**Background**

Builders of short belt conveyors for wet food rooms need a conveyor drum motor: a driven belt pulley with its motor and gears sealed inside. Fish, meat and vegetable lines are hosed down daily, and an open drive beside the belt is hard to clean and guard.

**Goals**

- Pull the belt with at least 800 N at 0.24 to 0.30 m/s under full load, running continuously.
- Drive a wet, flat belt 380 mm wide that wraps the pulley by 180 degrees. The belt has no guide rib and must stay centred.
- Carry a total belt tension of 4,000 N, the sum of both strands.
- Run on 230 V or 400 V three-phase sites at 50 Hz from one stocked version, with a signal that stops it before it overheats.
- Run 20,000 hours before it has to be opened.

**Constraints**

- It drops into two fixed brackets, 422 mm apart inside and 12 mm thick. Each has an upright slot 20.2 mm wide, open at the top. The conveyor is level.
- Diameter at most 145 mm over everything that turns, to keep the transfer gap small.
- Mass at most 18 kg ready to run, since one fitter lifts it in.
- Protection IP66 to IEC 60529, at 5 to 40 °C, with salt water and cleaning jets. No lubricant may reach the food, and the lubricant itself must be food grade.
- The conveyor's terminal box lies up to 2.5 m from the drum along the cable's way.
- 3,000 a year.
- Factory cost at most 350 euros, including whatever it needs to run from the mains apart from a contactor.

## Design

## What the belt asks for

At the upper limits the belt takes 800 N × 0.30 m/s = 240 W. With about 16 % lost in gears, seals and oil (an estimate), that asks for 286 W at the rotor, so I take a 300 W motor.

I size the load path for 4,550 N of belt tension, some 14 % over the brief, or 2,275 N at each end. The brackets hold the shafts still, so the load on them keeps its direction.

Grip comes next. With 4,000 N in total and 800 N of pull, the strands carry 2,400 and 1,600 N. Over 180 degrees that needs a friction of ln(1.5)/π = 0.13. Wet bare steel gives about 0.1 and slips, so the drum gets rubber. Its grip on the wet belt must be measured; below 0.13 it needs grooves.

## Thirty-four to one inside a 107 mm bore

| Choice | Alternative | Why it loses |
|---|---|---|
| Three gear stages | Two stages | After a 3.6 ring stage, the first pair needs at least 8.7. With 12 and 104 teeth of module 1, the wheel's axis lies 60 mm off centre, outside the 53.5 mm bore radius. A 145 mm drum needs still more ratio |
| Four-pole motor | Six-pole | Half as much torque again needs about 180 mm of stack instead of 120; under 30 mm is free behind the motor |
| Induction motor | Magnet motor | It needs a frequency drive on every conveyor, which counts against the 350 euros |
| Aluminium casing | Steel casing | 460 cm³ × 5.15 g/cm³ adds 2.4 kg, which takes 16 kg to 18.4 |
| Rubber surface | Bare steel | Slips when wet |

The diameter adds up from the inside: stator 88, casing walls 16, running gap 3, shell 6.5 and rubber 16 make 129.5 mm.

The stages are 12:44, 13:34 and 15:54, together 34.5. At 1,385 rpm the drum turns at 40 rpm, which is 0.27 m/s. 300 W gives 2.07 N m at the rotor, and 2.07 × 34.5 × 0.84 = 60 N m at the drum, or 930 N of pull.

Both gear shafts lie on one side of the axis, so the wheels dip in the oil and the other side stays free for wiring. The input wheel clears the turning shell by 1.0 mm.

The output pinion overhangs its bearing by 19.5 mm. Its flank load of 1,580 N becomes 1,580 × 91/71.5 = 2,010 N on that bearing, before the output wheel's push is added. A 6004 ball bearing, 42 mm across, would cut into the cable shaft, so a 26 mm needle bearing sits there.

With no losses taken off, the teeth push round with 333 N at the input wheel, 902 N at the output wheel and 1,760 N at the ring. I add these with their radial and axial parts, for the worse direction of turning. The intermediate shaft's bearing in the gear housing then carries √(561² + 281²) = 630 N, and the output shaft's ball bearing √(424² + 774²) = 880 N. The latter is a 6200, 30 mm across. Its nest keeps 1.75 mm of wall toward the rotor's opening, where at most 230 N presses. The needle bearing carries √(2,248² + 1,710²) = 2,820 N.

## One fixed beam under a turning drum

Rear shaft, rear flange, casing, front flange, gear housing and cable shaft form one beam. From bearing centre to the bracket's outer edge is 41.5 mm, so the beam carries 2,275 × 41.5 = 94 N m. Beside the hollow shaft's keyway about 1,190 mm³ of section modulus is left, which gives 79 MPa even in the worst direction. Where the lower strand pulls, the ring's push adds up to 1,740 N × 36.5 mm = 64 N m: 133 MPa, and 143 with the torque. Stainless 303 yields at about 190.

The load stands still while the drum turns, so the main bearings' outer rings must be tight: 0.06 mm. Between 20 and 95 °C the aluminium housing outgrows the ring by 52 × 11e-6 × 75 = 0.04 mm. The largest seat and smallest ring start with only 0.06 − 0.0095 − 0.013 = 0.037 mm, so the seat must be 0.01 mm tighter to hold the ring without its adhesive. The inner rings slide.

The cable-end bearing locates the drum. The rear one can move 1.5 mm inward on its shaft. With the core 80 K warmer and the shell 40 K, the difference is at most 363 × (23 × 80 − 17 × 40)e-6 = 0.4 mm.

## Brine outside, oil inside

At each end a 30 × 42 × 7 lip seal runs on a hardened sleeve. Outside it, a stepped labyrinth with 0.5 mm radial gaps breaks the jet. The end housings see salt water, so their alloy is free of copper. Bare, it still corrodes beside stainless steel in brine, and 303 pits there: the housings need a coating, the shafts and labyrinths 316L. Neither is in the model yet. The oil, 0.6 litres of food grade, also carries heat from the winding to the shell.

## Nine cores past the gears

Six winding ends let the installer choose star or delta in the terminal box. Two cores serve a 130 °C thermal switch and one is earth. They enter through the hollow shaft, are potted there against oil, and pass the gears in a bent steel tube. All of this stands still, so no wire flexes.

## Pieces and how they are made

| Piece | Material | Process and what it asks |
|---|---|---|
| Shell | stainless 304 | Tube, turned; 2 mm of wall left at the seats |
| Lagging | NBR | Wrapped raw onto the shell and cured; even 8 mm wall |
| End housings, gear housing | A356 | Gravity die-cast; draft, stock on seats; the gear housing hardened to T6 before machining |
| Flanges | A380 | Pressure die-cast; even walls, cored hubs |
| Casing | 6061-T6 | Tube, bored; 8 mm wall takes M4 threads |
| Fixed shafts, labyrinths | stainless 303 | Turned; flats and keyways milled |
| Seal sleeves | stainless 420 | Turned, hardened, ground |
| Pinions, wheels | 16MnCr5 | Hobbed, case-hardened, the output pinion then honed with a lead crown; nothing above the root beside the teeth |
| Ring gear | 31CrMoV9 | Broached, nitrided; open at both ends |
| Stator and rotor cores | M400-50A | Stamped and interlocked |
| Rotor cage | 99.7 % aluminium | Die-cast into the core; closed slots |
| Rotor shaft | C45 | Turned and ground |
| Slot insulation | polyester film | Die-cut, formed hot |

At 3,000 a year the flange dies pay back in saved machining. Bearings, seals, circlips, keys, plugs and gland are catalogue parts.

The cage's purity sets the speed under load. Its 18 bars carry an estimated 95 A each through 0.14 mΩ, which makes 23 W, and the end rings add 2 W. Of the 325 W that cross the air gap, that is a slip of 7.7 %, or 1,385 rpm. A380 conducts less than half as well: it would at least double the slip, and the rotor's heat with it.

## Putting it together

1. Wrap the raw rubber round the empty shell and cure it.
2. Fit gland and cable into the cable shaft and pot the cores; press the shaft into the gear housing.
3. Fit the gears, thread the lead tube and front flange over the cores, and close the gears on two dowels.
4. Screw the rotor's helical pinion into mesh. Hold the stator 45 mm off, splice its leads, and slide it home.
5. Add the rear flange with its shaft.
6. Slide on the drive housing with its pinned ring gear, then the shell, then the rear housing.
7. Fit seals, sleeves and labyrinths; fill with oil and test.

## Check against the brief

| Target | Verdict |
|---|---|
| Pull 800 N, continuous | Met by the sums above: 930 N at 300 W and 1,385 rpm. The rubber's grip on the wet belt must be measured. Whether the motor stays cool enough to run continuously is to be tested; see winding heat below |
| 0.24 to 0.30 m/s | 0.27 at 1,385 rpm. To be tested |
| Belt stays centred | 1.5 mm crown on the diameter; to be tested |
| Tension 4,000 N | The fixed shafts hold by the sum above; the half-open gear housing, the flanges and their screws are to be load-tested |
| 230 and 400 V, heat signal | Voltages met: 230 V on each winding, in delta or star. The switch opens at 130 °C, below class F's 155; whether soon enough in a jam is to be tested |
| 20,000 h | Missed at full power by two gear bearings; the rotor's bearings are still to be worked out, the rest to be tested. The drive end's main bearing carries 2,000 N of belt and up to 1,870 × 337.5/363 = 1,740 N of the ring's push: (14,000/3,740)³ × 10⁶/(60 × 40) = 22,000 h. At up to 900 N and 144 rpm a 6000 on the output shaft would reach only 15,000 h; the 6200 reaches (5,100/900)³ × 10⁶/(60 × 144) = 21,000 h. The intermediate gear shaft's 6000, at 630 N, falls short with (4,600/630)³ × 10⁶/(60 × 378) = 17,000 h at full power. At 800 N of pull it carries 630 × 800/930 = 540 N and lasts 27,000 h. A 6200 there would leave 29.0 − 15 − 12.5 = 1.5 mm of wall to the cable shaft, so a stronger bearing no more than 26 mm across has still to be found. The output shaft's needle bearing, rated at about 12,500 N, falls short too: (12,500/2,820)^(10/3) × 10⁶/(60 × 144) = 17,000 h at full power, and 27,000 h at 800 N of pull. It must become an HK2020, 4 mm longer, which has room in the same bore. Its middle lies 2 mm further from the pinion, so it carries 2,910 N, and at about 15,000 N of rating it reaches (15,000/2,910)^(10/3) × 10⁶/(60 × 144) = 27,000 h |
| Brackets | Met: 20 mm flats, 420 mm between shoulders |
| 145 mm | Met: 129.5 mm |
| 18 kg | Met: 16 kg |
| IP66, salt water, no leaks | Salt water missed until the housings are coated and the shafts and labyrinths are 316L; the rest to be tested |
| Food-grade lubricant | Met by the oil; the labyrinths' grease must be food grade too |
| 5 to 40 °C | To be tested; see winding heat below |
| Terminal box at 2.5 m | Met: 2.8 m of sheathed cable outside |
| 350 euros | Not costed; served by the mains-fed motor, cast parts and catalogue bearings. Prices must be asked before release |

Weak spots:

- **Winding heat.** I estimate 120 °C in a 40 °C room even with the pure cage, only 10 K below the switch. If a heat run trips it, the stack must grow.
- **Output pinion.** Its overhang tilts it and loads the ring's flanks with an estimated 1,160 MPa. Honing gives the teeth a lead crown of 0.006 mm, which keeps the load off their ends; they still need a life test.
- **Jammed belt.** Torque may reach about 140 N m. The shaft key then presses the cast hub with 140,000/12.5/(3.4 × 20) = 165 MPa, so besides its bonded fit the gear housing has a T6 heat treatment: as cast, the alloy yields at about 100 MPa, and hardened at about 200. The rear flange's A380 yields at about 160, so its hub needs a second key unless the brackets are shown to share the torque.

The model below doesn't have the stronger bearing for the intermediate gear shaft or the longer needle bearing yet.

design.py (build123d, millimetres) builds the pieces and their assembly, and ends with product, the parts list, where each made piece names the folder of its shop programs. Part 1 of 2:

FILE: design.py
"""Conveyor drum motor, 129.5 x 400 mm, 300 W: a four-pole induction motor and three gear stages inside a lagged shell."""
from math import acos, atan, cos, degrees, pi, radians, sin, sqrt, tan

from build123d import *
from build123d.topology import topo_explore_connected_faces


# Drum
LAG_D, SHELL_D, LENGTH, CROWN = 129.5, 113.5, 400, 1.5
RIM_D, STOP_D, STOP_L, SHELL_BORE = 108, 106, 5, 107  # seats, the lands that stop the housings, and the bore round the core
BOSS_D, BOSS_H, LAND_D, LAND_H = 83, 5, 100, 0.4  # raised face of the end housings, and the land round it
FACE = LENGTH / 2 + BOSS_H

# Ends: depths run inward from the raised face
SHAFT_D, SHAFT_OUT, FLATS, FLAT_L, TIP = 25, 30, 20, 25, 0.8  # for conveyor brackets with a slot 20.2 wide
FLAT_W, FLAT_EDGE, FLAT_ROOT, FLAT_BREAK = 14, 20, 0.5, 0.3  # width between the bevelled edges, their angle; fillet and break at the shoulder
ARROW_TIP, ARROW_W, ARROW_DEPTH, ARROW = 7, 1.5, 0.3, ((180, 14), (150, 6), (210, 6))  # the UP mark, away from the gears: angle and length of each stroke
MAZE_D, COVER_D, MAZE_L, MAZE_GAP, MAZE_FLOOR, MAZE_PLAY = 47, 39.6, 6, 0.5, 4.5, 1.2  # labyrinth, with its gap across and its play along the axis
PLUG_CIRCLE, PLUG_D, PLUG_SINK_D, PLUG_SINK = 64, 8, 12.5, 4  # ports for DIN 908 M8 x 1
PLUG_BOSS_D, PLUG_BOSS, PLUG_TAP, PLUG_DRILL = 15, 12, 14, 16
SLEEVE_D, SLEEVE_L, SEAL_D, SEAL_W, SEAL_AT, SEAL_STOP = 30, 9.5, 42, 7, 7, 37  # DIN 3760 seal
MAIN_AT, HUB_D, HUB_L, WALL, CUP_D = 16, 62, 38.5, 5, 95
REAR_RIM, DRIVE_RIM = 27, 58
COLLAR_D, COLLAR_END, STUB_L, FLOAT = 30, 60, 34, 1.5  # the rear bearing slides between collar and sleeve with heat
CABLE_D, CABLE_BORE, GLAND_D, GLAND_TAP, GLAND_DRILL = 9, 10.2, 16, 11, 15  # port for an M16 x 1.5 gland
O_RING, O_SEAT_D, O_SEAT_L, O_MOUTH_D, O_MOUTH_L = (14, 1.5), 16.4, 2, 17.1, 1  # round the gland's neck, squeezed by a fifth behind a lead-in
GUIDE_D, GUIDE_WALL, GUIDE_R, GUIDE_ANGLE, GUIDE_IN, GUIDE_OUT, BUSH_HEAD = 10, 1, 18, 55, 15, 1, 1  # lead guide
LEAD_D, LEAD_R, POTTING_L, SHEATH_IN = 1.65, 2.4, 30, 8  # the cable's cores in their resin plug
PLATE_R, PLATE_W, PLATE_ARC, FILM = 33, 12, 120, 0.2
TAG_W, TAG_L, TAG_WRAP = 50, 50, 300

TO_COIL = [(285, 6, 68), (325, 34, 78), (370, 90, 92), (390, 155, 94), (370, 202, 74), (325, 236, 42)]
COIL = [(293, 268, 12), (262, 326, 14), (190, 347, 15), (118, 316, 14), (80, 250, 13), (108, 190, 16), (190, 167, 23), (268, 200, 23)]
TO_TAG = [(96, 222, 10), (130, 212, 8), (175, 224, 6)]
COIL_D, COIL_IN, HALF_TURNS = 22, [-1, 2, 0], (320, 330, 330, 320, 305, 295, 295)  # over the four passes; the way into the first tie; lengths from tie to tie
TIE_W, TIE_T, TIE_HEAD, TIE_TAIL = 2.5, 1, (5, 4.7, 3.6), 110
SHEATH_OUT, FLYING_L = 50, 80  # from the tag's middle to the end of the sheath, and the free cores beyond it

# Wiring: angles run round the axis from the lead guide, in the room between front flange and winding head
COLOURS = {"U1": "brown", "V1": "black", "W1": "grey", "U2": "red", "V2": "orange", "W2": "violet", "T1": "white", "T2": "white", "PE": "green-yellow"}
SPLICES = {"starts": ("U1", "V1", "W1"), "finishes": ("U2", "V2", "W2"), "thermal": ("T1", "T2")}
CORE_MM2, WINDING_MM2, SWITCH_MM2 = 0.75, 0.5, 0.25
LOOM_R, LOOM_DEPTH, SPLICE_ANGLE, SPLICE_PITCH = 34, 6, 100, 40  # the splices lie on the head, staggered in three bunches
CLIP_ANGLE, LACING_ANGLE, TAILS_ANGLE, SWITCH_ANGLE = 45, 225, 250, 280  # half a turn lies free between clip and lacing, so that the stator can stand off
CLIP_D, CLIP_W, CLIP_T, CLIP_HOLE, CLIP_REACH, CLIP_L = 6, 8, 0.5, 3.4, 7.5, 11  # P-clip: its hole and its end are counted from the bundle
CLIP_R, CLIP_SCREW_D, CLIP_SCREW_PITCH = 34.5, 3, 0.5
SWITCH_D, SWITCH_H, SWITCH_AMPS = 9, 4.5, 2.5

# Standard parts
MAIN, ROTOR_BEARING, GEAR_BEARING, NEEDLE = (25, 52, 15), (17, 35, 10), (10, 26, 8), (20, 26, 16)  # 6205, 6003, 6000, HK2016
OUTPUT_BEARING = (10, 30, 9)  # 6200, at the output shaft's foot; it stands 1 proud of its nest
MAIN_CLIP, ROTOR_CLIP = (55, 2, 4.7, 6.7, 2.15), (37, 1.5, 3.4, 5.4, 1.6)  # DIN 472: groove, thick, wide, lug, groove's width
INPUT_CLIP, OUTPUT_CLIP = (13.4, 1, 2.1, 3.5, 1.1), (16.2, 1, 2.3, 3.8, 1.1)  # DIN 471, likewise
SHAFT_KEY, INPUT_KEY, OUTPUT_KEY = (8, 7, 28, 4), (5, 5, 12, 3), (5, 5, 16, 3)  # DIN 6885: wide, high, long, sunk
KEY_PLAY, KEYWAY_R, WAVE_H, WASHER_D, WASHER_T, SHIM_T, END_PLAY = 0.3, 0.5, 1.7, 28, 1.5, 1, 0.3

# Interference and play on the diameter
RIM_FIT, SHRINK_FIT, MAIN_FIT, SLEEVE_FIT, SHANK_FIT, HUB_FIT, WHEEL_FIT, BEARING_FIT = 0.07, 0.09, 0.06, 0.04, 0.03, 0.01, 0.02, 0.01
SPIGOT_PLAY, RING_PLAY = 0.03, 0.02
MAIN_SEAT, MAIN_JOURNAL = MAIN[1] - MAIN_FIT, SHAFT_D - 0.02  # the outer rings turn under the load and are still tight at 95 C; the inner rings slide
END_D = SHAFT_D - 0.1  # 25 h11: sleeve and cover pass over it freely
NEEDLE_SEAT, DOWEL_TIGHT, DOWEL_FREE = NEEDLE[1] - 0.03, 4.97, 5.03  # R6, for light metal; undersize and oversize dowel reamers

# Motor
CORE_D, CASING_L, SCREW_CIRCLE, SCREW_D, SCREW_PITCH, SCREW_HOLE, SCREW_TAP, SCREW_DRILL = 104, 188, 96, 4, 0.7, 4.5, 12.5, 15
SPIGOT_L, SPIGOT_BORE, NEST_D, NEST_L, OIL_D, OIL_R, REAR_HUB_D, GRIP_L = 4, 80, 43, 14.5, 10, 29, 40, 8
STATOR_D, STATOR_BORE, STACK, AIR_GAP, STACK_INSET, REAR_BORE = 88, 52, 120, 0.3, 36, 86
SLOTS, TOOTH, SLOT_MOUTH, SLOT_TOP, SLOT_BOTTOM = 24, 2.7, 2.2, 27, 39
LINER_OUT, HEAD_D, HEAD_BORE, HEAD_L, CLOSER_LAP = 4, 80, 55, 21, 3
TURNS, WIRE, AMPS, RPM, WATTS = 140, 0.5, 0.8, 1385, 300  # conductors in a slot, at 230 V a phase
BARS, SKEW, BAR_OUTER, BAR_INNER = 18, 15, (22.8, 4.8), (15.5, 2.2)  # a bar's two rounds: from the axis, across
END_RING_D, END_RING_BORE, END_RING_L, ROTOR_SEAT, NOSE_D, SHANK_D, SHANK_L = 50.8, 25, 8.5, 20, 16.8, 10, 15
ROTOR_D = STATOR_BORE - 2 * AIR_GAP

# Gears: teeth, module, helix, shift, width
ROTOR_PINION, INPUT_WHEEL = (12, 1, 15, 0.3, 15), (44, 1, -15, -0.3, 12)
LAY_PINION, OUTPUT_WHEEL = (13, 1.25, -15, 0.3, 17), (34, 1.25, 15, -0.3, 14)
OUTPUT_PINION, RING = (15, 1.5, 0, 0.5, 19), (54, 1.5, 0, 0.5, 18)
PRESSURE_ANGLE, BACKLASH, LEAD_CROWN, RING_D = 20, 0.08, 0.006, 100  # the lead crown is honed onto the output pinion, and too slight to draw
INPUT_BORE, INPUT_L, OUTPUT_BORE, OUTPUT_L, WHEEL_WALL, WAIST_D, PIN_D, PIN_L, PINS = 14, 14, 17, 20, 5, 13, 4, 8, 3

# Gear case
CASE_D, CASE_BORE, CASE_OPEN, CASE_ROOF, CASE_HUB_D = 86, 74, -8, 6, 42
NEST_BOSS_D, OUTPUT_BOSS_D, NEEDLE_BOSS_D, RELIEF_D, RECESS_D = 34, 38, 36, 21, 23
DOWEL_D, DOWEL_CIRCLE, DOWEL_ANGLES, EARTH_R, EARTH_ANGLE, EARTH_H, RIB = 5, 94, (-50, 60), 30, -60, 2, 3.5
DRAFT, WALL_DRAFT, SHUT_DRAFT, CAST_R = 2, 1.2, 3, 0.8

# Stations along the axis, from the middle of the drum toward the cable
CASE_TOP = FACE - COLLAR_END
CASE_HUB = CASE_TOP - STUB_L
CASING_FRONT = 55
CASING_REAR = CASING_FRONT - CASING_L
CASE_FOOT = CASING_FRONT + WALL
STACK_AT = CASING_FRONT - STACK_INSET - STACK
GEAR_SHAFTS = CASE_FOOT + 1
INPUT_AT = GEAR_SHAFTS + GEAR_BEARING[2] + 3
OUTPUT_AT = CASE_HUB - SHIM_T - END_PLAY - WASHER_T - OUTPUT_L
PINION_AT, ROTOR_NOSE, ROTOR_TAIL = CASE_TOP + 1, INPUT_AT - 2, CASING_REAR + WAVE_H
CASE_H, REAR_HUB_L = CASE_TOP - CASE_FOOT, STUB_L + 1


def polar(r, angle):
    return r * cos(radians(angle)), r * sin(radians(angle))


def spread(length, draft=DRAFT):
    """What a drafted round gains in diameter over a length."""
    return 2 * abs(length) * tan(radians(draft))


def pitch_d(gear):
    return gear[0] * gear[1] / cos(radians(gear[2]))


def tip_d(gear):
    return pitch_d(gear) + 2 * gear[1] * (1 + gear[3])


def lead(gear):
    return pi * pitch_d(gear) / tan(radians(gear[2]))


def twist(gear, length):
    return degrees(2 * length * tan(radians(gear[2])) / pitch_d(gear))


# The two gear shafts lie toward -x, at their centre distances from the axis and from each other
LAY_R = (pitch_d(ROTOR_PINION) + pitch_d(INPUT_WHEEL)) / 2
OUTPUT_R = (pitch_d(RING) - pitch_d(OUTPUT_PINION)) / 2
BETWEEN = (pitch_d(LAY_PINION) + pitch_d(OUTPUT_WHEEL)) / 2
APART = degrees(acos((LAY_R**2 + OUTPUT_R**2 - BETWEEN**2) / (2 * LAY_R * OUTPUT_R)))
LAY_XY, OUTPUT_XY = polar(LAY_R, 180 - APART / 2), polar(OUTPUT_R, 180 + APART / 2)
SCREWS = [polar(SCREW_CIRCLE / 2, a) for a in (-90, -30, 30, 90, 180)]  # the first four also hold the gear housing; the flanges fit one way only
DOWELS = [polar(DOWEL_CIRCLE / 2, a) for a in DOWEL_ANGLES]
FRONT_HOLES, GUIDE_XY, EARTH_AT = [polar(OIL_R, a) for a in (-90, 90)], (OIL_R, 0), polar(EARTH_R, EARTH_ANGLE)
CLIP_AT = polar(CLIP_R, CLIP_ANGLE)
REAR_HOLES = [polar(OIL_R, a) for a in (-90, 0, 90, 180)]
PLUGS = [polar(PLUG_CIRCLE / 2, a) for a in (0, 180)]
LEADS = [polar(LEAD_R, a) for a in range(0, 360, 45)] + [(0, 0)]  # the earth lies in the middle


def revolved(outline):
    """A round body from its half section: corners are (diameter, z), or (diameter, z, chamfer or fillet, size)."""
    with BuildPart() as body:
        with BuildSketch(Plane.XZ) as section:
            with BuildLine():
                Polyline([(d / 2, z) for d, z, *_ in outline], close=True)
            make_face()
            for d, z, *corner in outline:
                if corner:
                    corner[0](section.vertices().sort_by_distance((d / 2, z))[0], corner[1])
        revolve(axis=Axis.Z)
    return body.part


def tube(bore, d, z0, z1, edge=0):
    corner = (chamfer, edge) if edge else ()
    return revolved([(bore, z0, *corner), (d, z0, *corner), (d, z1, *corner), (bore, z1, *corner)])


def rod(d, z0, z1):
    return tube(0, d, z0, z1)


def boss(d, tip, root, draft=DRAFT):
    return revolved([(0, tip), (d, tip), (d + spread(tip - root, draft), root), (0, root)])


def rib(tip_l, root_l, tip, root):
    with BuildPart() as web:
        with BuildSketch(Plane.XY.offset(tip)):
            Rectangle(tip_l, RIB)
        with BuildSketch(Plane.XY.offset(root)):
            Rectangle(root_l, RIB + spread(tip - root))
        loft()
    return web.part


def inside_corners(part):
    return ShapeList(edge for edge in part.edges() if len(topo_explore_connected_faces(edge)) == 2 and edge.is_interior)


def tapped(d, pitch, tap, drill):
    """A blind thread along +z, with its core hole and the drill's point."""
    return revolved([(0, 0), (d, 0), (d, tap), (d - pitch, tap), (d - pitch, drill), (0, drill + (d - pitch) / 2 * tan(radians(20)))])


def groove(clip, seat_d, z, way=1):
    return tube(*sorted((clip[0], seat_d)), z, z + way * clip[4])


def key_place(key, shaft_d, z):
    return Plane((shaft_d / 2 - key[3], 0, z), x_dir=(0, 0, 1), z_dir=(1, 0, 0)).location


def key_seat(key, shaft_d, z):
    with BuildPart() as seat:
        with BuildSketch(Plane(key_place(key, shaft_d, z))):
            SlotOverall(key[2], key[0])
        extrude(amount=key[1])
    return seat.part


def keyway_top(key, bore):
    return bore / 2 - key[3] + key[1] + KEY_PLAY


def shaft_keyway(z0, z1):
    with BuildPart() as keyway:
        with BuildSketch(Plane.XY.offset(z0)):
            RectangleRounded(keyway_top(SHAFT_KEY, SHAFT_D), SHAFT_KEY[0], KEYWAY_R, align=(Align.MIN, Align.CENTER))
        extrude(amount=z1 - z0)
    return keyway.part


def flank(gear, addendum, dedendum, thinned):
    """One flank of an involute tooth from root to tip, as (radius, degrees from the tooth's middle)."""
    count, module, helix, shift, _ = gear
    r, angle = pitch_d(gear) / 2, atan(tan(radians(PRESSURE_ANGLE)) / cos(radians(helix)))
    base, root, tip = r * cos(angle), r + module * (shift - dedendum), r + module * (shift + addendum)
    half = (pi / 2 + 2 * shift * tan(radians(PRESSURE_ANGLE))) / count - thinned / (2 * r) + tan(angle) - angle
    radii = [root + (tip - root) * step / 6 for step in range(7)]
    rolls = [acos(min(1, base / radius)) for radius in radii]
    return [(radius, degrees(half - tan(roll) + roll)) for radius, roll in zip(radii, rolls)]


RING_GAP = flank(RING, 1.25, 0.8, -BACKLASH)  # stub teeth clear the pinion's root


def teeth(gear, side=None):
    count, width = gear[0], gear[4]
    side = side or flank(gear, 1, 1.25, BACKLASH)
    with BuildSketch() as section:
        with BuildLine():
            for middle in [360 * n / count for n in range(count)]:
                rising = Spline([polar(r, middle - a) for r, a in side])
                falling = Spline([polar(r, middle + a) for r, a in reversed(side)])
                RadiusArc(rising @ 1, falling @ 0, -side[-1][0])
                RadiusArc(falling @ 1, polar(side[0][0], middle + 360 / count - side[0][1]), -side[0][0])
        make_face()
    if gear[2]:
        return Solid.extrude_linear_with_rotation(section.face(), (0, 0, 0), (0, 0, width), twist(gear, width))
    return Solid.extrude(section.face(), (0, 0, width))


# ---- The drum ----

def crowned(d, *corner):
    return [(d - CROWN, -LENGTH / 2, *corner), (d, -LENGTH / 6), (d, LENGTH / 6), (d - CROWN, LENGTH / 2, *corner)]


def shell_seat(rim, end):
    floor = end * (FACE - rim)
    return [(RIM_D + 0.6, end * LENGTH / 2), (RIM_D, end * (LENGTH / 2 - 0.8)), (RIM_D, floor), (STOP_D, floor),
            (STOP_D, floor - end * STOP_L), (SHELL_BORE, floor - end * (STOP_L + 3))]


def make_shell():
    return revolved(crowned(SHELL_D) + shell_seat(DRIVE_RIM, 1) + shell_seat(REAR_RIM, -1)[::-1])


def make_lagging():
    return revolved(crowned(LAG_D, fillet, 1) + crowned(SHELL_D)[::-1])


HOUSING_FACE = [(BOSS_D, 0, chamfer, 0.5), (BOSS_D, BOSS_H - LAND_H, fillet, 0.5), (LAND_D, BOSS_H - LAND_H), (LAND_D + 2 * LAND_H, BOSS_H)]
HOUSING_BORE = [(MAIN_SEAT, HUB_L, chamfer, 0.8), (MAIN_SEAT, MAIN_AT), (SEAL_STOP, MAIN_AT)]
SEAL_BORE = [(SEAL_STOP, SEAL_AT + SEAL_W), (SEAL_D, SEAL_AT + SEAL_W), (SEAL_D, SEAL_AT), (SEAL_D + 0.7, MAZE_L), (MAZE_D, MAZE_L), (MAZE_D, 0, chamfer, 0.4)]
HOUSING_CUP = [(CUP_D, BOSS_H + WALL, fillet, 2), (BOSS_D - 2 * WALL + 1, BOSS_H + WALL, fillet, 1.5), (BOSS_D - 2 * WALL, WALL, fillet, 1.5),
               (HUB_D + spread(HUB_L - WALL), WALL, fillet, 1.5)]
RING_FLOOR = DRIVE_RIM - RING[4]
RING_SEAT = [(RING_D, DRIVE_RIM, chamfer, 0.5), (RING_D, RING_FLOOR)]
PIN_PLACES = [Rot(0, 0, 360 * n / PINS + 180 / RING[0]) * Pos(RIM_D / 2, 0, RING[4] / 2) * Rot(0, -90, 0) for n in range(PINS)]  # each over a tooth
PIN_HOLE = [(0, -1), (PIN_D, -1), (PIN_D, PIN_L + 0.5), (0, PIN_L + 0.5 + PIN_D / 2 * tan(radians(31)))]


def cup_d(depth):
    return CUP_D + spread(depth - BOSS_H - WALL, 1.5)


def housing_rim(rim):
    return [(RIM_D + RIM_FIT, BOSS_H, chamfer, 0.2), (RIM_D + RIM_FIT, rim - 1.5), (RIM_D - 0.7, rim)]


def end_housing(rim):
    with BuildPart() as housing:
        add(revolved(HOUSING_FACE + housing_rim(rim) + [(cup_d(rim), rim)] + HOUSING_CUP + [(HUB_D, HUB_L)] + HOUSING_BORE + SEAL_BORE))
        add(groove(MAIN_CLIP, MAIN_SEAT, MAIN_AT + MAIN[2]), mode=Mode.SUBTRACT)
    return housing.part


def with_plug_bosses(cup):
    with BuildPart() as housing:
        add(cup)
        with Locations(PLUGS):
            add(boss(PLUG_BOSS_D, PLUG_BOSS, PLUG_SINK, 4))
        fillet(inside_corners(housing.part).filter_by(lambda edge: edge.bounding_box().size.Y < 2 * PLUG_BOSS_D), CAST_R)
    return housing.part


def make_rear_housing():
    with BuildPart() as housing:
        add(with_plug_bosses(end_housing(REAR_RIM)))
        with Locations(PLUGS):
            add(rod(PLUG_SINK_D, 0, PLUG_SINK), mode=Mode.SUBTRACT)
            add(tapped(PLUG_D, 1, PLUG_TAP, PLUG_DRILL), mode=Mode.SUBTRACT)
    return housing.part


def make_drive_housing():
    with BuildPart() as housing:
        add(end_housing(DRIVE_RIM))
        add(revolved([(CUP_D, DRIVE_RIM + 1), (RING_D + 3, DRIVE_RIM + 1), (RING_D, DRIVE_RIM - 0.5), (RING_D, RING_FLOOR), (CUP_D, RING_FLOOR)]), mode=Mode.SUBTRACT)
        with Locations([Pos(0, 0, RING_FLOOR) * place for place in PIN_PLACES]):
            add(revolved(PIN_HOLE), mode=Mode.SUBTRACT)
    return housing.part


def make_ring_gear():
    with BuildPart() as ring:
        add(revolved([(0, 0), (RING_D - RING_PLAY, 0, chamfer, 0.5), (RING_D - RING_PLAY, RING[4], chamfer, 0.5), (0, RING[4])]))
        add(teeth(RING, RING_GAP), mode=Mode.SUBTRACT)
        with Locations(PIN_PLACES):
            add(revolved(PIN_HOLE), mode=Mode.SUBTRACT)
    return ring.part


TIGHT_BORE = MAIN_JOURNAL - SLEEVE_FIT
SLEEVE_OUT = [(SLEEVE_D - 1.4, 0), (SLEEVE_D, 1.9), (SLEEVE_D, SLEEVE_L, chamfer, 0.3)]  # 20 degree lead-in for the lips
SLEEVE_IN = [(TIGHT_BORE, SLEEVE_L, chamfer, 0.5), (TIGHT_BORE, 0, chamfer, 0.5)]
MAZE_OUT = [(MAZE_D + RIM_FIT, 0, chamfer, 0.4), (MAZE_D + RIM_FIT, MAZE_L, chamfer, 0.5)]
MAZE_IN = [(SLEEVE_D + 2 * MAZE_GAP, MAZE_L), (SLEEVE_D + 2 * MAZE_GAP, MAZE_FLOOR), (COVER_D + 2 * MAZE_GAP, MAZE_FLOOR, fillet, 0.5), (COVER_D + 2 * MAZE_GAP, 0, fillet, 0.6)]
COVER_OUT = [(COVER_D, 0, fillet, 1), (COVER_D, MAZE_FLOOR - MAZE_PLAY, chamfer, 0.3), (SLEEVE_D, MAZE_FLOOR - MAZE_PLAY, fillet, 0.5), (SLEEVE_D, MAZE_L)]
COVER_IN = [(TIGHT_BORE, MAZE_L, chamfer, 0.4), (TIGHT_BORE, 1.2, chamfer, 0.4), (30, 1.2), (30.8, 0.8), (32, 0.8), (33.6, 0)]  # the face is dished in two steps


def make_seal_sleeve():
    return revolved(SLEEVE_OUT + SLEEVE_IN)


def make_labyrinth_ring():
    return revolved(MAZE_OUT + MAZE_IN)


def make_labyrinth_cover():
    return revolved(COVER_OUT + COVER_IN)


def make_data_plate():
    with BuildPart() as plate:
        with BuildSketch() as flat:
            Circle(PLATE_R + PLATE_W / 2)
            Circle(PLATE_R - PLATE_W / 2, mode=Mode.SUBTRACT)
            Polygon((0, 0), *[polar(BOSS_D, a) for a in (-PLATE_ARC / 2, 0, PLATE_ARC / 2)], align=None, mode=Mode.INTERSECT)
            fillet(flat.vertices().filter_by(lambda v: abs(v.Y) > 1), 2)
        extrude(amount=FILM)
    return plate.part


def make_cable_tag():
    # A self-adhesive flag that is stuck round the cable, which runs along z
    r = CABLE_D / 2 + FILM / 2
    with BuildPart() as tag:
        with BuildSketch():
            with BuildLine():
                Line((TAG_L, -r), (0, -r))
                CenterArc((0, 0), r, -90, -TAG_WRAP)
            trace(line_width=FILM)
        extrude(amount=TAG_W / 2, both=True)
    return tag.part


# ---- The fixed core ----

STUB_END, REAR_STUB = COLLAR_END + STUB_L, FACE + CASING_REAR - REAR_HUB_L
SHOULDER = FLAT_L - SHAFT_OUT


def shaft_outline(collar, stub):
    return [(END_D, -SHAFT_OUT, chamfer, TIP), (END_D, 1), (MAIN_JOURNAL, 2), (MAIN_JOURNAL, collar, fillet, 0.5), (COLLAR_D, collar, chamfer, 0.4),
            (COLLAR_D, stub, chamfer, 0.4), (SHAFT_D + HUB_FIT, stub, fillet, 0.5), (SHAFT_D + HUB_FIT, stub + STUB_L, chamfer, 1)]


REAR_SHAFT, CABLE_SHAFT = shaft_outline(MAIN_AT + MAIN[2] + FLOAT, REAR_STUB), shaft_outline(MAIN_AT + MAIN[2], COLLAR_END)


def flat():
    """What is milled off one side of a shaft end: the flat with its bevelled edges, and the breaks at its tip and shoulder."""
    side = Vector(FLAT_W / 2, FLATS / 2) + Vector(polar(FLAT_W / 2, -FLAT_EDGE))
    with BuildPart() as cut:
        add(revolved([(END_D - 2 * FLAT_BREAK, SHOULDER), (END_D + 2 * FLAT_BREAK, SHOULDER), (END_D + 2 * FLAT_BREAK, SHOULDER + 2 * FLAT_BREAK)]))
        split(bisect_by=Plane.ZX.offset(FLATS / 2 + 2 * FLAT_ROOT))
        with BuildSketch(Plane.XY.offset(-SHAFT_OUT)):
            Polygon((0, FLATS / 2), (FLAT_W / 2, FLATS / 2), side, (side.X, SHAFT_D), (0, SHAFT_D), align=None)
            mirror(about=Plane.YZ)
        prism = extrude(amount=FLAT_L, mode=Mode.PRIVATE)
        add(prism.fillet(FLAT_ROOT, prism.edges().group_by(Axis.Z)[-1]))
        with BuildSketch(Plane.YZ.shift_origin((0, FLATS / 2, -SHAFT_OUT))):
            Polygon((-TIP, 0), (TIP, 0), (TIP, 2 * TIP), align=None)
        extrude(amount=FLAT_W, both=True)
    return cut.part


def fixed_shaft(outline):
    end = outline[-1][1]
    with BuildPart() as shaft:
        add(revolved([(0, -SHAFT_OUT), *outline, (0, end)]))
        with PolarLocations(0, 2):
            add(flat(), mode=Mode.SUBTRACT)
        add(key_seat(SHAFT_KEY, SHAFT_D, end - STUB_L / 2), mode=Mode.SUBTRACT)
    return shaft.part


def make_rear_shaft():
    with BuildPart() as shaft:
        add(fixed_shaft(REAR_SHAFT))
        with BuildSketch(Plane.XY.offset(-SHAFT_OUT)):
            for angle, length in ARROW:
                with Locations(Pos(ARROW_TIP, 0) * Rot(0, 0, angle) * Pos(length / 2, 0)):
                    SlotCenterToCenter(length, ARROW_W)
        extrude(amount=ARROW_DEPTH, mode=Mode.SUBTRACT)
    return shaft.part


O_SEAT = [(O_MOUTH_D, -SHAFT_OUT), (O_SEAT_D, O_MOUTH_L - SHAFT_OUT), (O_SEAT_D, O_SEAT_L - SHAFT_OUT)]


def make_cable_shaft():
    with BuildPart() as shaft:
        add(fixed_shaft(CABLE_SHAFT))
        add(bearing_nest(CABLE_BORE, STUB_END, -SHAFT_OUT), mode=Mode.SUBTRACT)
        with Locations((0, 0, -SHAFT_OUT)):
            add(tapped(GLAND_D, 1.5, GLAND_TAP, GLAND_DRILL), mode=Mode.SUBTRACT)
        add(revolved([(0, -SHAFT_OUT), *O_SEAT, (0, O_SEAT_L - SHAFT_OUT)]), mode=Mode.SUBTRACT)
    return shaft.part


GUIDE_SLANT = (OIL_R - 2 * GUIDE_R * (1 - cos(radians(GUIDE_ANGLE)))) / sin(radians(GUIDE_ANGLE))
GUIDE_TAIL = CASE_HUB - CASING_FRONT + GUIDE_OUT - 2 * GUIDE_R * sin(radians(GUIDE_ANGLE)) - GUIDE_SLANT * cos(radians(GUIDE_ANGLE))


def guide_path():
    """Out of the cable shaft, whose end is at z = 0, away from the gears and through the front flange."""
    with BuildLine(Plane.XZ) as path:
        leg = Line((0, GUIDE_IN), (0, 0))
        for angle, length in (GUIDE_ANGLE, GUIDE_SLANT), (-GUIDE_ANGLE, GUIDE_TAIL):
            bend = JernArc(leg @ 1, leg % 1, GUIDE_R, angle)
            leg = PolarLine(bend @ 1, length, direction=bend % 1)
    return path.wire()


def make_lead_guide():
    with BuildPart() as guide:
        with BuildSketch(Plane.XY.offset(GUIDE_IN)):
            Circle(GUIDE_D / 2)
            Circle(GUIDE_D / 2 - GUIDE_WALL, mode=Mode.SUBTRACT)
        sweep(path=guide_path())
        chamfer(guide.edges().filter_by(Plane.XY).group_by(Axis.Z)[0], 0.3)
    return guide.part


def make_potting():
    """Cast round the stripped cores and the sheath's end: it stops the oil and anchors the cable."""
    with BuildPart() as resin:
        add(rod(CABLE_BORE, 0, POTTING_L))
        add(rod(CABLE_D, POTTING_L - SHEATH_IN, POTTING_L), mode=Mode.SUBTRACT)
        with Locations(LEADS):
            Hole(LEAD_D / 2)
    return resin.part


# Both flanges: the casing bears on z = 0, spigot and bearing nest point into the motor
FLANGE_WEB = [(NEST_D, -NEST_L), (NEST_D + spread(NEST_L, 2.5), 0, fillet, 1.5), (SPIGOT_BORE, 0, fillet, 1.5), (SPIGOT_BORE + spread(SPIGOT_L, 5), -SPIGOT_L)]
FLANGE_BORE = [(SHAFT_D, 0), (ROTOR_BEARING[1], 0), (ROTOR_BEARING[1], -NEST_L, chamfer, 0.6)]
NEST_FLOOR = GEAR_SHAFTS - CASING_FRONT
NEST_TOP = NEST_FLOOR + GEAR_BEARING[2]
REAR_HUB = [(REAR_HUB_D + spread(REAR_HUB_L - GRIP_L - WALL, 1), WALL, fillet, 1.5), (REAR_HUB_D, REAR_HUB_L - GRIP_L)]
REAR_GRIP = [(REAR_HUB_D - 1, REAR_HUB_L - GRIP_L), (REAR_HUB_D - 1, REAR_HUB_L, chamfer, 0.5)]


def spigot(bore):
    return [(bore - SPIGOT_PLAY, -SPIGOT_L, chamfer, 0.5), (bore - SPIGOT_PLAY, 0), (CORE_D, 0, chamfer, 0.3)]


def bearing_nest(d, mouth, floor):
    lead_in = 0.5 if floor > mouth else -0.5
    return revolved([(0, mouth), (d + 1, mouth), (d, mouth + lead_in), (d, floor), (0, floor)])


def with_ribs(hub):
    with BuildPart() as flange:
        add(hub)
        with PolarLocations(0, 2, 45, 180):
            add(rib(REAR_HUB_D + 6, CORE_D - 10, REAR_HUB_L - GRIP_L - 2, WALL))
        fillet(inside_corners(flange.part).filter_by(lambda edge: not edge.is_closed and edge.center().Z > WALL - 1), CAST_R)
    return flange.part


def make_rear_flange():
    with BuildPart() as flange:
        add(with_ribs(revolved(FLANGE_WEB + spigot(REAR_BORE) + [(CORE_D, WALL)] + REAR_HUB + REAR_GRIP + [(0, REAR_HUB_L), (0, 0)] + FLANGE_BORE[1:])))
        add(bearing_nest(SHAFT_D, REAR_HUB_L, 0), mode=Mode.SUBTRACT)
        add(shaft_keyway(0, REAR_HUB_L), mode=Mode.SUBTRACT)
        with Locations(SCREWS):
            Hole(SCREW_HOLE / 2)
        with Locations(REAR_HOLES):
            Hole(OIL_D / 2)
    return flange.part


def front_bosses():
    with BuildPart() as bosses:
        add(rod(CORE_D - 2, 1, WALL))
        for at, d in (LAY_XY, NEST_BOSS_D), (OUTPUT_XY, OUTPUT_BOSS_D):
            add(Pos(at) * boss(d, NEST_TOP, WALL, 3))
        with Locations(EARTH_AT):
            add(boss(9, WALL + EARTH_H, WALL, 10))
        fillet(inside_corners(bosses.part), CAST_R)
    return bosses.part


def make_front_flange():
    with BuildPart() as flange:
        add(revolved(FLANGE_WEB + spigot(STATOR_D) + [(CORE_D, WALL), (SHAFT_D, WALL)] + FLANGE_BORE))
        add(groove(ROTOR_CLIP, ROTOR_BEARING[1], -ROTOR_BEARING[2], -1), mode=Mode.SUBTRACT)
        add(front_bosses())
        Hole(SHAFT_D / 2)
        for at, d in (LAY_XY, GEAR_BEARING[1]), (OUTPUT_XY, OUTPUT_BEARING[1]):
            add(Pos(at) * bearing_nest(d, NEST_TOP, NEST_FLOOR), mode=Mode.SUBTRACT)
            add(Pos(at) * rod(RELIEF_D, WALL, NEST_FLOOR), mode=Mode.SUBTRACT)
        for places, d in (SCREWS, SCREW_HOLE), (DOWELS, DOWEL_FREE), (FRONT_HOLES, OIL_D), ([GUIDE_XY], CABLE_BORE), ([EARTH_AT], SCREW_D), ([CLIP_AT], CLIP_SCREW_D):
            with Locations(places):
                Hole(d / 2)
    return flange.part


CASE_BOSS = CASE_HUB - CASE_FOOT
CASE_CORED = CASE_BOSS + GEAR_BEARING[2] + END_PLAY + RIB
CASE_OPENING = Plane((CASE_OPEN, 0, 0), z_dir=(cos(radians(SHUT_DRAFT)), 0, sin(radians(SHUT_DRAFT))))


def case_casting(stock=0):
    """Half a cup on a foot, open toward the gears, with three bosses that hang from its roof."""
    top, tip, roof = CASE_H + stock, CASE_BOSS - stock, CASE_H - CASE_ROOF
    with BuildPart() as case:
        add(revolved([(0, top), (0, roof), (CASE_BORE - spread(roof, WALL_DRAFT), roof, fillet, 2), (CASE_BORE + spread(stock, WALL_DRAFT), -stock),
                      (CORE_D + spread(stock), -stock), (CORE_D - spread(WALL), WALL), (CASE_D, WALL, fillet, 1), (CASE_D - spread(top - WALL, WALL_DRAFT), top)]))
        split(bisect_by=CASE_OPENING)
        for at, d in ((0, 0), CASE_HUB_D), (LAY_XY, NEST_BOSS_D), (OUTPUT_XY, NEEDLE_BOSS_D):
            add(Pos(at) * boss(d - spread(stock), tip, top))
        add(Rot(0, 0, 90) * rib(CASE_BORE + 1, CASE_BORE + 1, CASE_BOSS + 3, roof))
        add(Pos(CASE_BORE / 4, 0) * rib(CASE_BORE / 2 + 1, CASE_BORE / 2 + 1, CASE_BOSS + 3, roof))
        fillet(inside_corners(case.part), CAST_R)
        with Locations(LAY_XY):
            add([boss(RELIEF_D, CASE_CORED, tip), boss(RECESS_D, CASE_CORED, top)], mode=Mode.SUBTRACT)
    return case.part


def make_gear_housing():
    with BuildPart() as case:
        add(case_casting())
        add(bearing_nest(SHAFT_D, CASE_H, CASE_BOSS), mode=Mode.SUBTRACT)
        add(Pos(OUTPUT_XY) * bearing_nest(NEEDLE_SEAT, CASE_H, CASE_BOSS), mode=Mode.SUBTRACT)
        add(Pos(LAY_XY) * bearing_nest(GEAR_BEARING[1], CASE_BOSS, CASE_BOSS + GEAR_BEARING[2] + END_PLAY), mode=Mode.SUBTRACT)
        add(shaft_keyway(0, CASE_H), mode=Mode.SUBTRACT)
        for places, d in (SCREWS[:-1], SCREW_HOLE), (DOWELS, DOWEL_TIGHT):
            with Locations(places):
                Hole(d / 2)
    return case.part


PIN_SUNK = PIN_L - 2
STATOR_PIN = Rot(0, 0, 2.5 * 360 / SLOTS) * Pos(STATOR_D / 2 + PIN_SUNK, 0, STACK / 2) * Rot(0, -90, 0)  # over a tooth; holds the stack when the casing is hot
LEDGE = STACK_AT - CASING_REAR  # the stack lands on it
CASING_PIN = Pos(0, 0, LEDGE) * STATOR_PIN
CASING_BORE = [(STATOR_D, CASING_L, chamfer, 0.5), (STATOR_D, LEDGE), (REAR_BORE, LEDGE), (REAR_BORE, 0, chamfer, 0.5)]


def make_casing():
    with BuildPart() as casing:
        add(revolved(CASING_BORE + [(CORE_D, 0, chamfer, 0.5), (CORE_D, CASING_L, chamfer, 0.5)]))
        with Locations(Pos(), Pos(0, 0, CASING_L) * Rot(180, 0, 0)), Locations(SCREWS):
            add(tapped(SCREW_D, SCREW_PITCH, SCREW_TAP, SCREW_DRILL), mode=Mode.SUBTRACT)
        add(CASING_PIN * rod(PIN_D, -PIN_L, PIN_L), mode=Mode.SUBTRACT)
    return casing.part


# ---- The motor ----

SLOT_HALF = 180 / SLOTS  # the teeth have parallel sides
LEAN = radians(SLOT_HALF)
SLOT_CENTRE = (SLOT_BOTTOM + TOOTH / 2) / (1 + sin(LEAN))
CLOSER_CENTRE = (SLOT_TOP - TOOTH / 2 - FILM) / (1 - sin(LEAN))
CLOSER_END = CLOSER_CENTRE + CLOSER_LAP


def slot_r(centre):
    return centre * sin(LEAN) - TOOTH / 2


def slot(inset=0, centre=SLOT_CENTRE, end=SLOT_TOP):
    """The room between two teeth: round about centre, and cut square at end."""
    r = slot_r(centre) - inset
    side = centre - r * sin(LEAN), r * cos(LEAN)
    top = end, side[1] - (side[0] - end) * tan(LEAN)
    with BuildSketch() as room:
        with BuildLine():
            Polyline(side, top, (top[0], -top[1]), (side[0], -side[1]))
            ThreePointArc(side, (centre + (r if end < centre else -r), 0), (side[0], -side[1]))
        make_face()
    return room.sketch


def stator_stack(stock=0):
    with BuildPart() as core:
        with BuildSketch():
            Circle((STATOR_D + SHRINK_FIT) / 2 + stock)
            Circle(STATOR_BORE / 2 - stock, mode=Mode.SUBTRACT)
            with PolarLocations(0, SLOTS):
                add(slot(), mode=Mode.SUBTRACT)
            with PolarLocations(STATOR_BORE / 2, SLOTS):
                Rectangle(4, SLOT_MOUTH, mode=Mode.SUBTRACT)
        extrude(amount=STACK)
    return core.part


def make_stator_core():
    with BuildPart() as core:
        add(stator_stack())
        add(STATOR_PIN * revolved(PIN_HOLE), mode=Mode.SUBTRACT)
    return core.part


def slot_film(inset, *shape):
    with BuildPart() as film:
        with BuildSketch(Plane.XY.offset(-LINER_OUT)):
            add(slot(inset, *shape))
            add(slot(inset + FILM, *shape), mode=Mode.SUBTRACT)
        extrude(amount=STACK + 2 * LINER_OUT)
    return film.part


def make_slot_liner():
    return slot_film(0)


def make_slot_closer():
    # A U that lies inside the liner and laps both its legs
    return slot_film(FILM, CLOSER_CENTRE, CLOSER_END)


HEAD_TOP = STACK + LINER_OUT + HEAD_L


def make_winding():
    # The heads hold the phase separators and the sleeved joints between the coil ends and their six leads
    with BuildPart() as winding:
        with BuildSketch(Plane.XY.offset(-LINER_OUT)):
            with PolarLocations(0, SLOTS):
                add(slot(FILM, end=CLOSER_END) + slot(2 * FILM, CLOSER_CENTRE, CLOSER_END))
        extrude(amount=STACK + 2 * LINER_OUT)
        for root, end in (-LINER_OUT, STACK - HEAD_TOP), (STACK + LINER_OUT, HEAD_TOP):
            add(revolved([(2 * SLOT_TOP, root), (HEAD_D, root, fillet, 1.5), (HEAD_D, end, fillet, 3), (HEAD_BORE, end, fillet, 3)]))
    return winding.part


def bars():
    (outer, wide), (inner, narrow) = BAR_OUTER, BAR_INNER
    lean = degrees(acos((narrow - wide) / 2 / (outer - inner)))
    big, small = [[Vector(r, 0) + Vector(polar(d / 2, a)) for a in (lean, back, -lean)] for r, d, back in ((outer, wide, 0), (inner, narrow, 180))]
    with BuildSketch() as bar:
        with BuildLine():
            ThreePointArc(big)
            ThreePointArc(small)
            Line(big[0], small[0])
            Line(big[2], small[2])
        make_face()
    skewed = Solid.extrude_linear_with_rotation(bar.face(), (0, 0, 0), (0, 0, STACK), SKEW)
    return [place * skewed for place in PolarLocations(0, BARS)]


def make_rotor_core(stock=0, bore_stock=0):
    with BuildPart() as core:
        add(tube(ROTOR_SEAT - 2 * bore_stock, ROTOR_D + 2 * stock, 0, STACK))
        add(bars(), mode=Mode.SUBTRACT)
    return core.part


def end_rings():
    taper = spread(END_RING_L, 4)
    return [revolved([(END_RING_BORE, root), (END_RING_D, root), (END_RING_D - taper, end, fillet, 1), (END_RING_BORE + taper, end, fillet, 1)])
            for root, end in ((0, -END_RING_L), (STACK, STACK + END_RING_L))]


def make_rotor_cage():
    with BuildPart() as cage:
        add(bars() + end_rings())
    return cage.part


ROTOR_L, ROTOR_SHOULDER = ROTOR_NOSE - ROTOR_TAIL, CASING_FRONT - ROTOR_BEARING[2] - ROTOR_TAIL
ROTOR_JOURNAL, CORE_SEAT = ROTOR_BEARING[0] + BEARING_FIT, ROTOR_SEAT + SHANK_FIT
ROTOR_SHAFT = [(ROTOR_JOURNAL, 0, chamfer, 0.8), (ROTOR_JOURNAL, ROTOR_BEARING[2]), (CORE_SEAT, ROTOR_BEARING[2], chamfer, 0.4),
               (CORE_SEAT, ROTOR_SHOULDER, chamfer, 0.4), (ROTOR_JOURNAL, ROTOR_SHOULDER), (ROTOR_JOURNAL, ROTOR_SHOULDER + ROTOR_BEARING[2])]
NOSE = [(NOSE_D, ROTOR_SHOULDER + ROTOR_BEARING[2] + 1), (NOSE_D, ROTOR_L, chamfer, 0.8)]  # relieved: the pinion's shank swells it
SHANK_HOLE = SHANK_L + 3


def make_rotor_shaft():
    floor = ROTOR_L - SHANK_HOLE
    return revolved([(0, 0), *ROTOR_SHAFT, *NOSE, (SHANK_D, ROTOR_L, chamfer, 0.6), (SHANK_D, floor), (0, floor - SHANK_D / 2 * tan(radians(20)))])


# ---- The gears ----

JOURNAL, INPUT_SEAT_D, OUTPUT_SEAT_D = GEAR_BEARING[0] + BEARING_FIT, INPUT_BORE + WHEEL_FIT, OUTPUT_BORE + WHEEL_FIT
INPUT_SEAT, OUTPUT_SEAT = INPUT_AT - GEAR_SHAFTS, OUTPUT_AT - GEAR_SHAFTS
LAY_TEETH, OUTPUT_TEETH = INPUT_SEAT + INPUT_L, PINION_AT - GEAR_SHAFTS
LAY_SHOULDER, WAIST_END, RACEWAY = CASE_HUB - GEAR_SHAFTS, OUTPUT_SEAT - 2.5, OUTPUT_SEAT + OUTPUT_L
LAY_L = LAY_SHOULDER + GEAR_BEARING[2]
SHAFT_FOOT = [(JOURNAL, 0, chamfer, 0.5), (JOURNAL, GEAR_BEARING[2])]
SHANK = [(SHANK_D + SHANK_FIT, -SHANK_L, chamfer, 0.8), (SHANK_D + SHANK_FIT, 0)]
LAY_FOOT = SHAFT_FOOT + [(INPUT_SEAT_D, GEAR_BEARING[2], chamfer, 0.4), (INPUT_SEAT_D, LAY_TEETH)]
LAY_HEAD = [(INPUT_BORE, LAY_TEETH + LAY_PINION[4]), (INPUT_BORE, LAY_SHOULDER, chamfer, 0.4), (JOURNAL, LAY_SHOULDER), (JOURNAL, LAY_L, chamfer, 0.5)]
WAIST = [(JOURNAL, OUTPUT_BEARING[2]), (WAIST_D, OUTPUT_BEARING[2]), (WAIST_D, WAIST_END, fillet, 1)]  # the input wheel runs past it, 0.4 clear
OUTPUT_BODY = [(OUTPUT_SEAT_D, WAIST_END, chamfer, 0.3), (OUTPUT_SEAT_D, RACEWAY), (NEEDLE[0], RACEWAY, chamfer, 0.3), (NEEDLE[0], OUTPUT_TEETH)]


def make_rotor_pinion():
    with BuildPart() as pinion:
        add(teeth(ROTOR_PINION))
        add(revolved([(0, -SHANK_L), *SHANK, (0, 0)]))
    return pinion.part


def gear_shaft(outline, pinion, teeth_at, key, clip, bore, seat, seat_l):
    with BuildPart() as shaft:
        add(revolved([(0, 0), *outline, (0, outline[-1][1])]))
        add(Pos(0, 0, teeth_at) * teeth(pinion))
        add(groove(clip, bore + WHEEL_FIT, seat, -1), mode=Mode.SUBTRACT)
        add(key_seat(key, bore, seat + seat_l / 2), mode=Mode.SUBTRACT)
    return shaft.part


def make_intermediate_shaft():
    return gear_shaft(LAY_FOOT + LAY_HEAD, LAY_PINION, LAY_TEETH, INPUT_KEY, INPUT_CLIP, INPUT_BORE, INPUT_SEAT, INPUT_L)


def make_output_shaft():
    return gear_shaft(SHAFT_FOOT[:1] + WAIST + OUTPUT_BODY, OUTPUT_PINION, OUTPUT_TEETH, OUTPUT_KEY, OUTPUT_CLIP, OUTPUT_BORE, OUTPUT_SEAT, OUTPUT_L)


def wheel_hub(gear, bore, length):
    d = bore + 2 * WHEEL_WALL
    return [(d + 4, gear[4]), (d, gear[4], fillet, 1), (d, length, chamfer, 0.4)]


def wheel(gear, key, bore, length):
    with BuildPart() as body:
        add(teeth(gear))
        add(revolved([(0, 0), *wheel_hub(gear, bore, length), (0, length)]))
        add(bearing_nest(bore, length, 0), mode=Mode.SUBTRACT)
        Box(keyway_top(key, bore), key[0], length, align=(Align.MIN, Align.CENTER, Align.MIN), mode=Mode.SUBTRACT)
    return body.part


def make_input_wheel():
    return wheel(INPUT_WHEEL, INPUT_KEY, INPUT_BORE, INPUT_L)


def make_output_wheel():
    return wheel(OUTPUT_WHEEL, OUTPUT_KEY, OUTPUT_BORE, OUTPUT_L)


# ---- Bought parts ----

def make_bearing(bore, d, width):
    """The inner ring carries the row of balls, which runs in the outer ring's groove."""
    race, ball = bore + 0.32 * (d - bore), 0.09 * (d - bore)
    with BuildPart() as inner:
        add(tube(bore, race, 0, width, 0.4))
        with Locations((0, 0, width / 2)):
            Torus(race / 2 - ball / 2, ball)
    with BuildPart() as outer:
        add(tube(race + 0.1, d, 0, width, 0.4))
        with Locations((0, 0, width / 2)):
            Torus(race / 2 - ball / 2, ball + 0.02, mode=Mode.SUBTRACT)
    return inner.part, outer.part


NEEDLE_BEARING_BORE = 20  # shaft diameter, inside the needles
NEEDLE_BEARING_OD = 26  # outside diameter, once pressed in
NEEDLE_BEARING_L = 16  # width
NEEDLE_BEARING_NEEDLE = 2  # needle diameter
NEEDLE_BEARING_N = 26  # needles
NEEDLE_BEARING_WALL = 1.0  # cup wall

def make_needle_bearing_cup():
    with BuildPart() as cup:
        Cylinder(NEEDLE_BEARING_OD / 2, NEEDLE_BEARING_L)
        fillet(cup.edges().filter_by(GeomType.CIRCLE), 0.8 * NEEDLE_BEARING_WALL)  # drawn and rolled over
        Cylinder(NEEDLE_BEARING_OD / 2 - NEEDLE_BEARING_WALL, NEEDLE_BEARING_L - 2 * NEEDLE_BEARING_WALL, mode=Mode.SUBTRACT)
        Cylinder(NEEDLE_BEARING_BORE / 2 + 0.2 * NEEDLE_BEARING_NEEDLE, NEEDLE_BEARING_L, mode=Mode.SUBTRACT)  # the lips keep the cage in
    return Pos(0, 0, NEEDLE_BEARING_L / 2) * cup.part


def make_needle_bearing_needles():
    middle, room = (NEEDLE_BEARING_BORE + NEEDLE_BEARING_NEEDLE) / 2, NEEDLE_BEARING_L - 2 * NEEDLE_BEARING_WALL
    with BuildPart() as needles:
        Cylinder(middle + 0.25 * NEEDLE_BEARING_NEEDLE, room - 0.2)  # the cage
        Cylinder(middle - 0.2 * NEEDLE_BEARING_NEEDLE, room, mode=Mode.SUBTRACT)
        with PolarLocations(middle, NEEDLE_BEARING_N):
            Cylinder(NEEDLE_BEARING_NEEDLE / 2 - 0.01, room - 0.4 * NEEDLE_BEARING_NEEDLE - 0.6)
    return Pos(0, 0, NEEDLE_BEARING_L / 2) * needles.part


def make_shaft_circlip(seat, thick, wide, lug, _, gap=3.3, lug_w=3.4, hole=1.7):
    r, across = seat / 2, (gap + lug_w) / 2
    with BuildPart() as clip:
        with BuildSketch() as ring:
            with Locations((0, 0.2 * wide)):
                Circle(r + 0.8 * wide)  # it thins toward its lugs
            with Locations((-across, -0.6 * r), (across, -0.6 * r)):
                Rectangle(lug_w, r + lug, align=(Align.CENTER, Align.MAX))
            Circle(r + lug, mode=Mode.INTERSECT)
            Circle(r, mode=Mode.SUBTRACT)
            Rectangle(gap, r + 2 * lug, align=(Align.CENTER, Align.MAX), mode=Mode.SUBTRACT)
            fillet(ring.vertices(), 0.15 * wide)
            with Locations([(x, -sqrt((r + lug - hole) ** 2 - across**2)) for x in (-across, across)]):
                Circle(hole / 2, mode=Mode.SUBTRACT)
        extrude(amount=thick)
    return clip.part


def make_bore_circlip(seat, thick, wide, lug, _):
    with BuildPart() as clip:
        add(tube(seat - 2 * lug, seat, 0, thick))
        Box(seat, 3 * lug, thick, align=(Align.MIN, Align.CENTER, Align.MIN), mode=Mode.INTERSECT)
        add(tube(seat - 1.6 * wide, seat, 0, thick))
        Box(seat, lug, thick, align=(Align.MIN, Align.CENTER, Align.MIN), mode=Mode.SUBTRACT)
    return clip.part


def make_key(wide, high, long, _):
    with BuildPart() as key:
        with BuildSketch():
            SlotOverall(long, wide)
        extrude(amount=high)
        chamfer(key.edges().filter_by(Plane.XY), 0.3)
    return key.part


def make_wave_washer():
    wave = (WAVE_H - 0.4) / 2
    rims = [Edge.make_spline([(*polar(d / 2, a), wave + wave * cos(radians(3 * a))) for a in range(0, 360, 10)], periodic=True) for d in (29, 34.6)]
    with BuildPart() as washer:
        extrude(Face.make_surface_from_curves(*rims), amount=0.4, dir=(0, 0, 1))
    return washer.part


def make_lip_seal():
    case = [(SEAL_D - 1.2, 0), (SEAL_D, 0.7), (SEAL_D, SEAL_W - 0.7), (SEAL_D - 1.2, SEAL_W), (SEAL_D - 4.5, SEAL_W), (SEAL_D - 4.5, 2)]
    lips = [(4.2, 2), (4.2, 4), (5.6, 4.6), (5, 6.2), (3.2, 6.6), (0, 5), (2.9, 2), (0, 0.7), (0, 0.3), (3, 0)]
    return revolved(case + [(SLEEVE_D + d, z) for d, z in lips])


def socket_screw(d, length, head_d, head_h, socket, depth):
    with BuildPart() as screw:
        add(revolved([(0, -length), (d, -length, chamfer, 0.6), (d, 0), (head_d, 0), (head_d, head_h, chamfer, 0.4), (0, head_h)]))
        with BuildSketch(Plane.XY.offset(head_h)):
            RegularPolygon(socket / 2, 6, major_radius=False)
        extrude(amount=-depth, mode=Mode.SUBTRACT)
    return screw.part


def make_gland():
    with BuildPart() as gland:
        add(revolved([(CABLE_D, -8), (GLAND_D, -8, chamfer, 0.7), (GLAND_D, -O_SEAT_L), (O_RING[0], -O_SEAT_L), (O_RING[0], 0), (17, 0),
                      (17, 6), (19.3, 6), (19.3, 21, fillet, 4), (CABLE_D, 21)]))
        for z, high in (0, 5), (6, 7.5):
            with BuildSketch(Plane.XY.offset(z)):
                RegularPolygon(10, 6, major_radius=False)
                Circle(CABLE_D / 2, mode=Mode.SUBTRACT)
            extrude(amount=high)
    return gland.part


def make_ring_terminal():
    with BuildPart() as terminal:
        with BuildSketch():
            Circle(4)
            Rectangle(8, 2.8, align=(Align.MIN, Align.CENTER))
            Circle(2.15, mode=Mode.SUBTRACT)
        extrude(amount=0.75)
        add(Pos(7, 0, 2.15) * Rot(0, 90, 0) * tube(1.8, 4.3, 0, 10))
    return terminal.part


def make_lead_bush():
    shank = GUIDE_D - 2 * GUIDE_WALL
    return revolved([(shank - 1, 6), (shank, 6), (shank, 0), (GUIDE_D, 0), (GUIDE_D, -BUSH_HEAD), (shank - 1, -BUSH_HEAD, fillet, 0.8)])


def make_lead_clip():
    """Drawn shut: the bundle runs along y, and the screw passes both legs at the origin."""
    r = CLIP_D / 2 + CLIP_T
    with BuildPart() as clip:
        with BuildSketch(Plane.XZ), Locations((-CLIP_REACH, 0)):
            Rectangle(CLIP_L, 2 * CLIP_T, align=Align.MIN)
            with Locations((0, r)):
                Circle(r)
                Circle(CLIP_D / 2, mode=Mode.SUBTRACT)
        extrude(amount=CLIP_W / 2, both=True)
        fillet(clip.edges().filter_by(Axis.Z).group_by(Axis.X)[-1], 3)
        Hole(CLIP_HOLE / 2)
    return clip.part


def make_cable_tie():
    """Pulled tight round the four passes of the cable, which run along y; the tail leaves the head toward -z."""
    side = (COIL_D - CABLE_D) / sqrt(2) + CABLE_D
    with BuildPart() as tie:
        with BuildSketch(Plane.XZ):
            RectangleRounded(side + 2 * TIE_T, side + 2 * TIE_T, CABLE_D / 2 + TIE_T, rotation=45)
            RectangleRounded(side, side, CABLE_D / 2, rotation=45, mode=Mode.SUBTRACT)
        extrude(amount=TIE_W / 2, both=True)
        with Locations((-(COIL_D + TIE_T + TIE_HEAD[0]) / 2, 0)):
            Box(*TIE_HEAD)
            Box(TIE_T, TIE_W, TIE_TAIL, align=(Align.CENTER, Align.CENTER, Align.MAX))
    return tie.part


def meshed(gear, z, mate, mate_z, mate_turn, toward):
    """The turn of a gear that puts its teeth into the gaps of its mate, which lies at the bearing `toward`."""
    mate_tooth = mate_turn + twist(mate, z - mate_z) - toward - 180
    return toward + (180 - mate[0] * mate_tooth) % 360 / gear[0]


if __name__ == "__main__":
    DRUM = Pos(0, 0, LAG_D / 2) * Rot(0, 90, 0)
    CORE = DRUM * Rot(0, 0, 217)
    REAR, FRONT = Pos(0, 0, -FACE), Pos(0, 0, FACE) * Rot(180, 0, 0)
    output_turn = 180
    lay_turn = meshed(LAY_PINION, INPUT_AT + INPUT_L, OUTPUT_WHEEL, OUTPUT_AT, output_turn, Vector(1, 0).get_signed_angle(Vector(OUTPUT_XY) - Vector(LAY_XY), Vector(0, 0, 1)))
    rotor_turn = meshed(ROTOR_PINION, ROTOR_NOSE, INPUT_WHEEL, INPUT_AT, lay_turn, 180 - APART / 2)
    ring_turn = 180 + APART / 2 + (output_turn - 180 - APART / 2) * OUTPUT_PINION[0] / RING[0]
    ENDS, SHAFT_ENDS = [DRUM * REAR, CORE * Rot(0, 0, ring_turn) * FRONT], [CORE * REAR, CORE * FRONT]
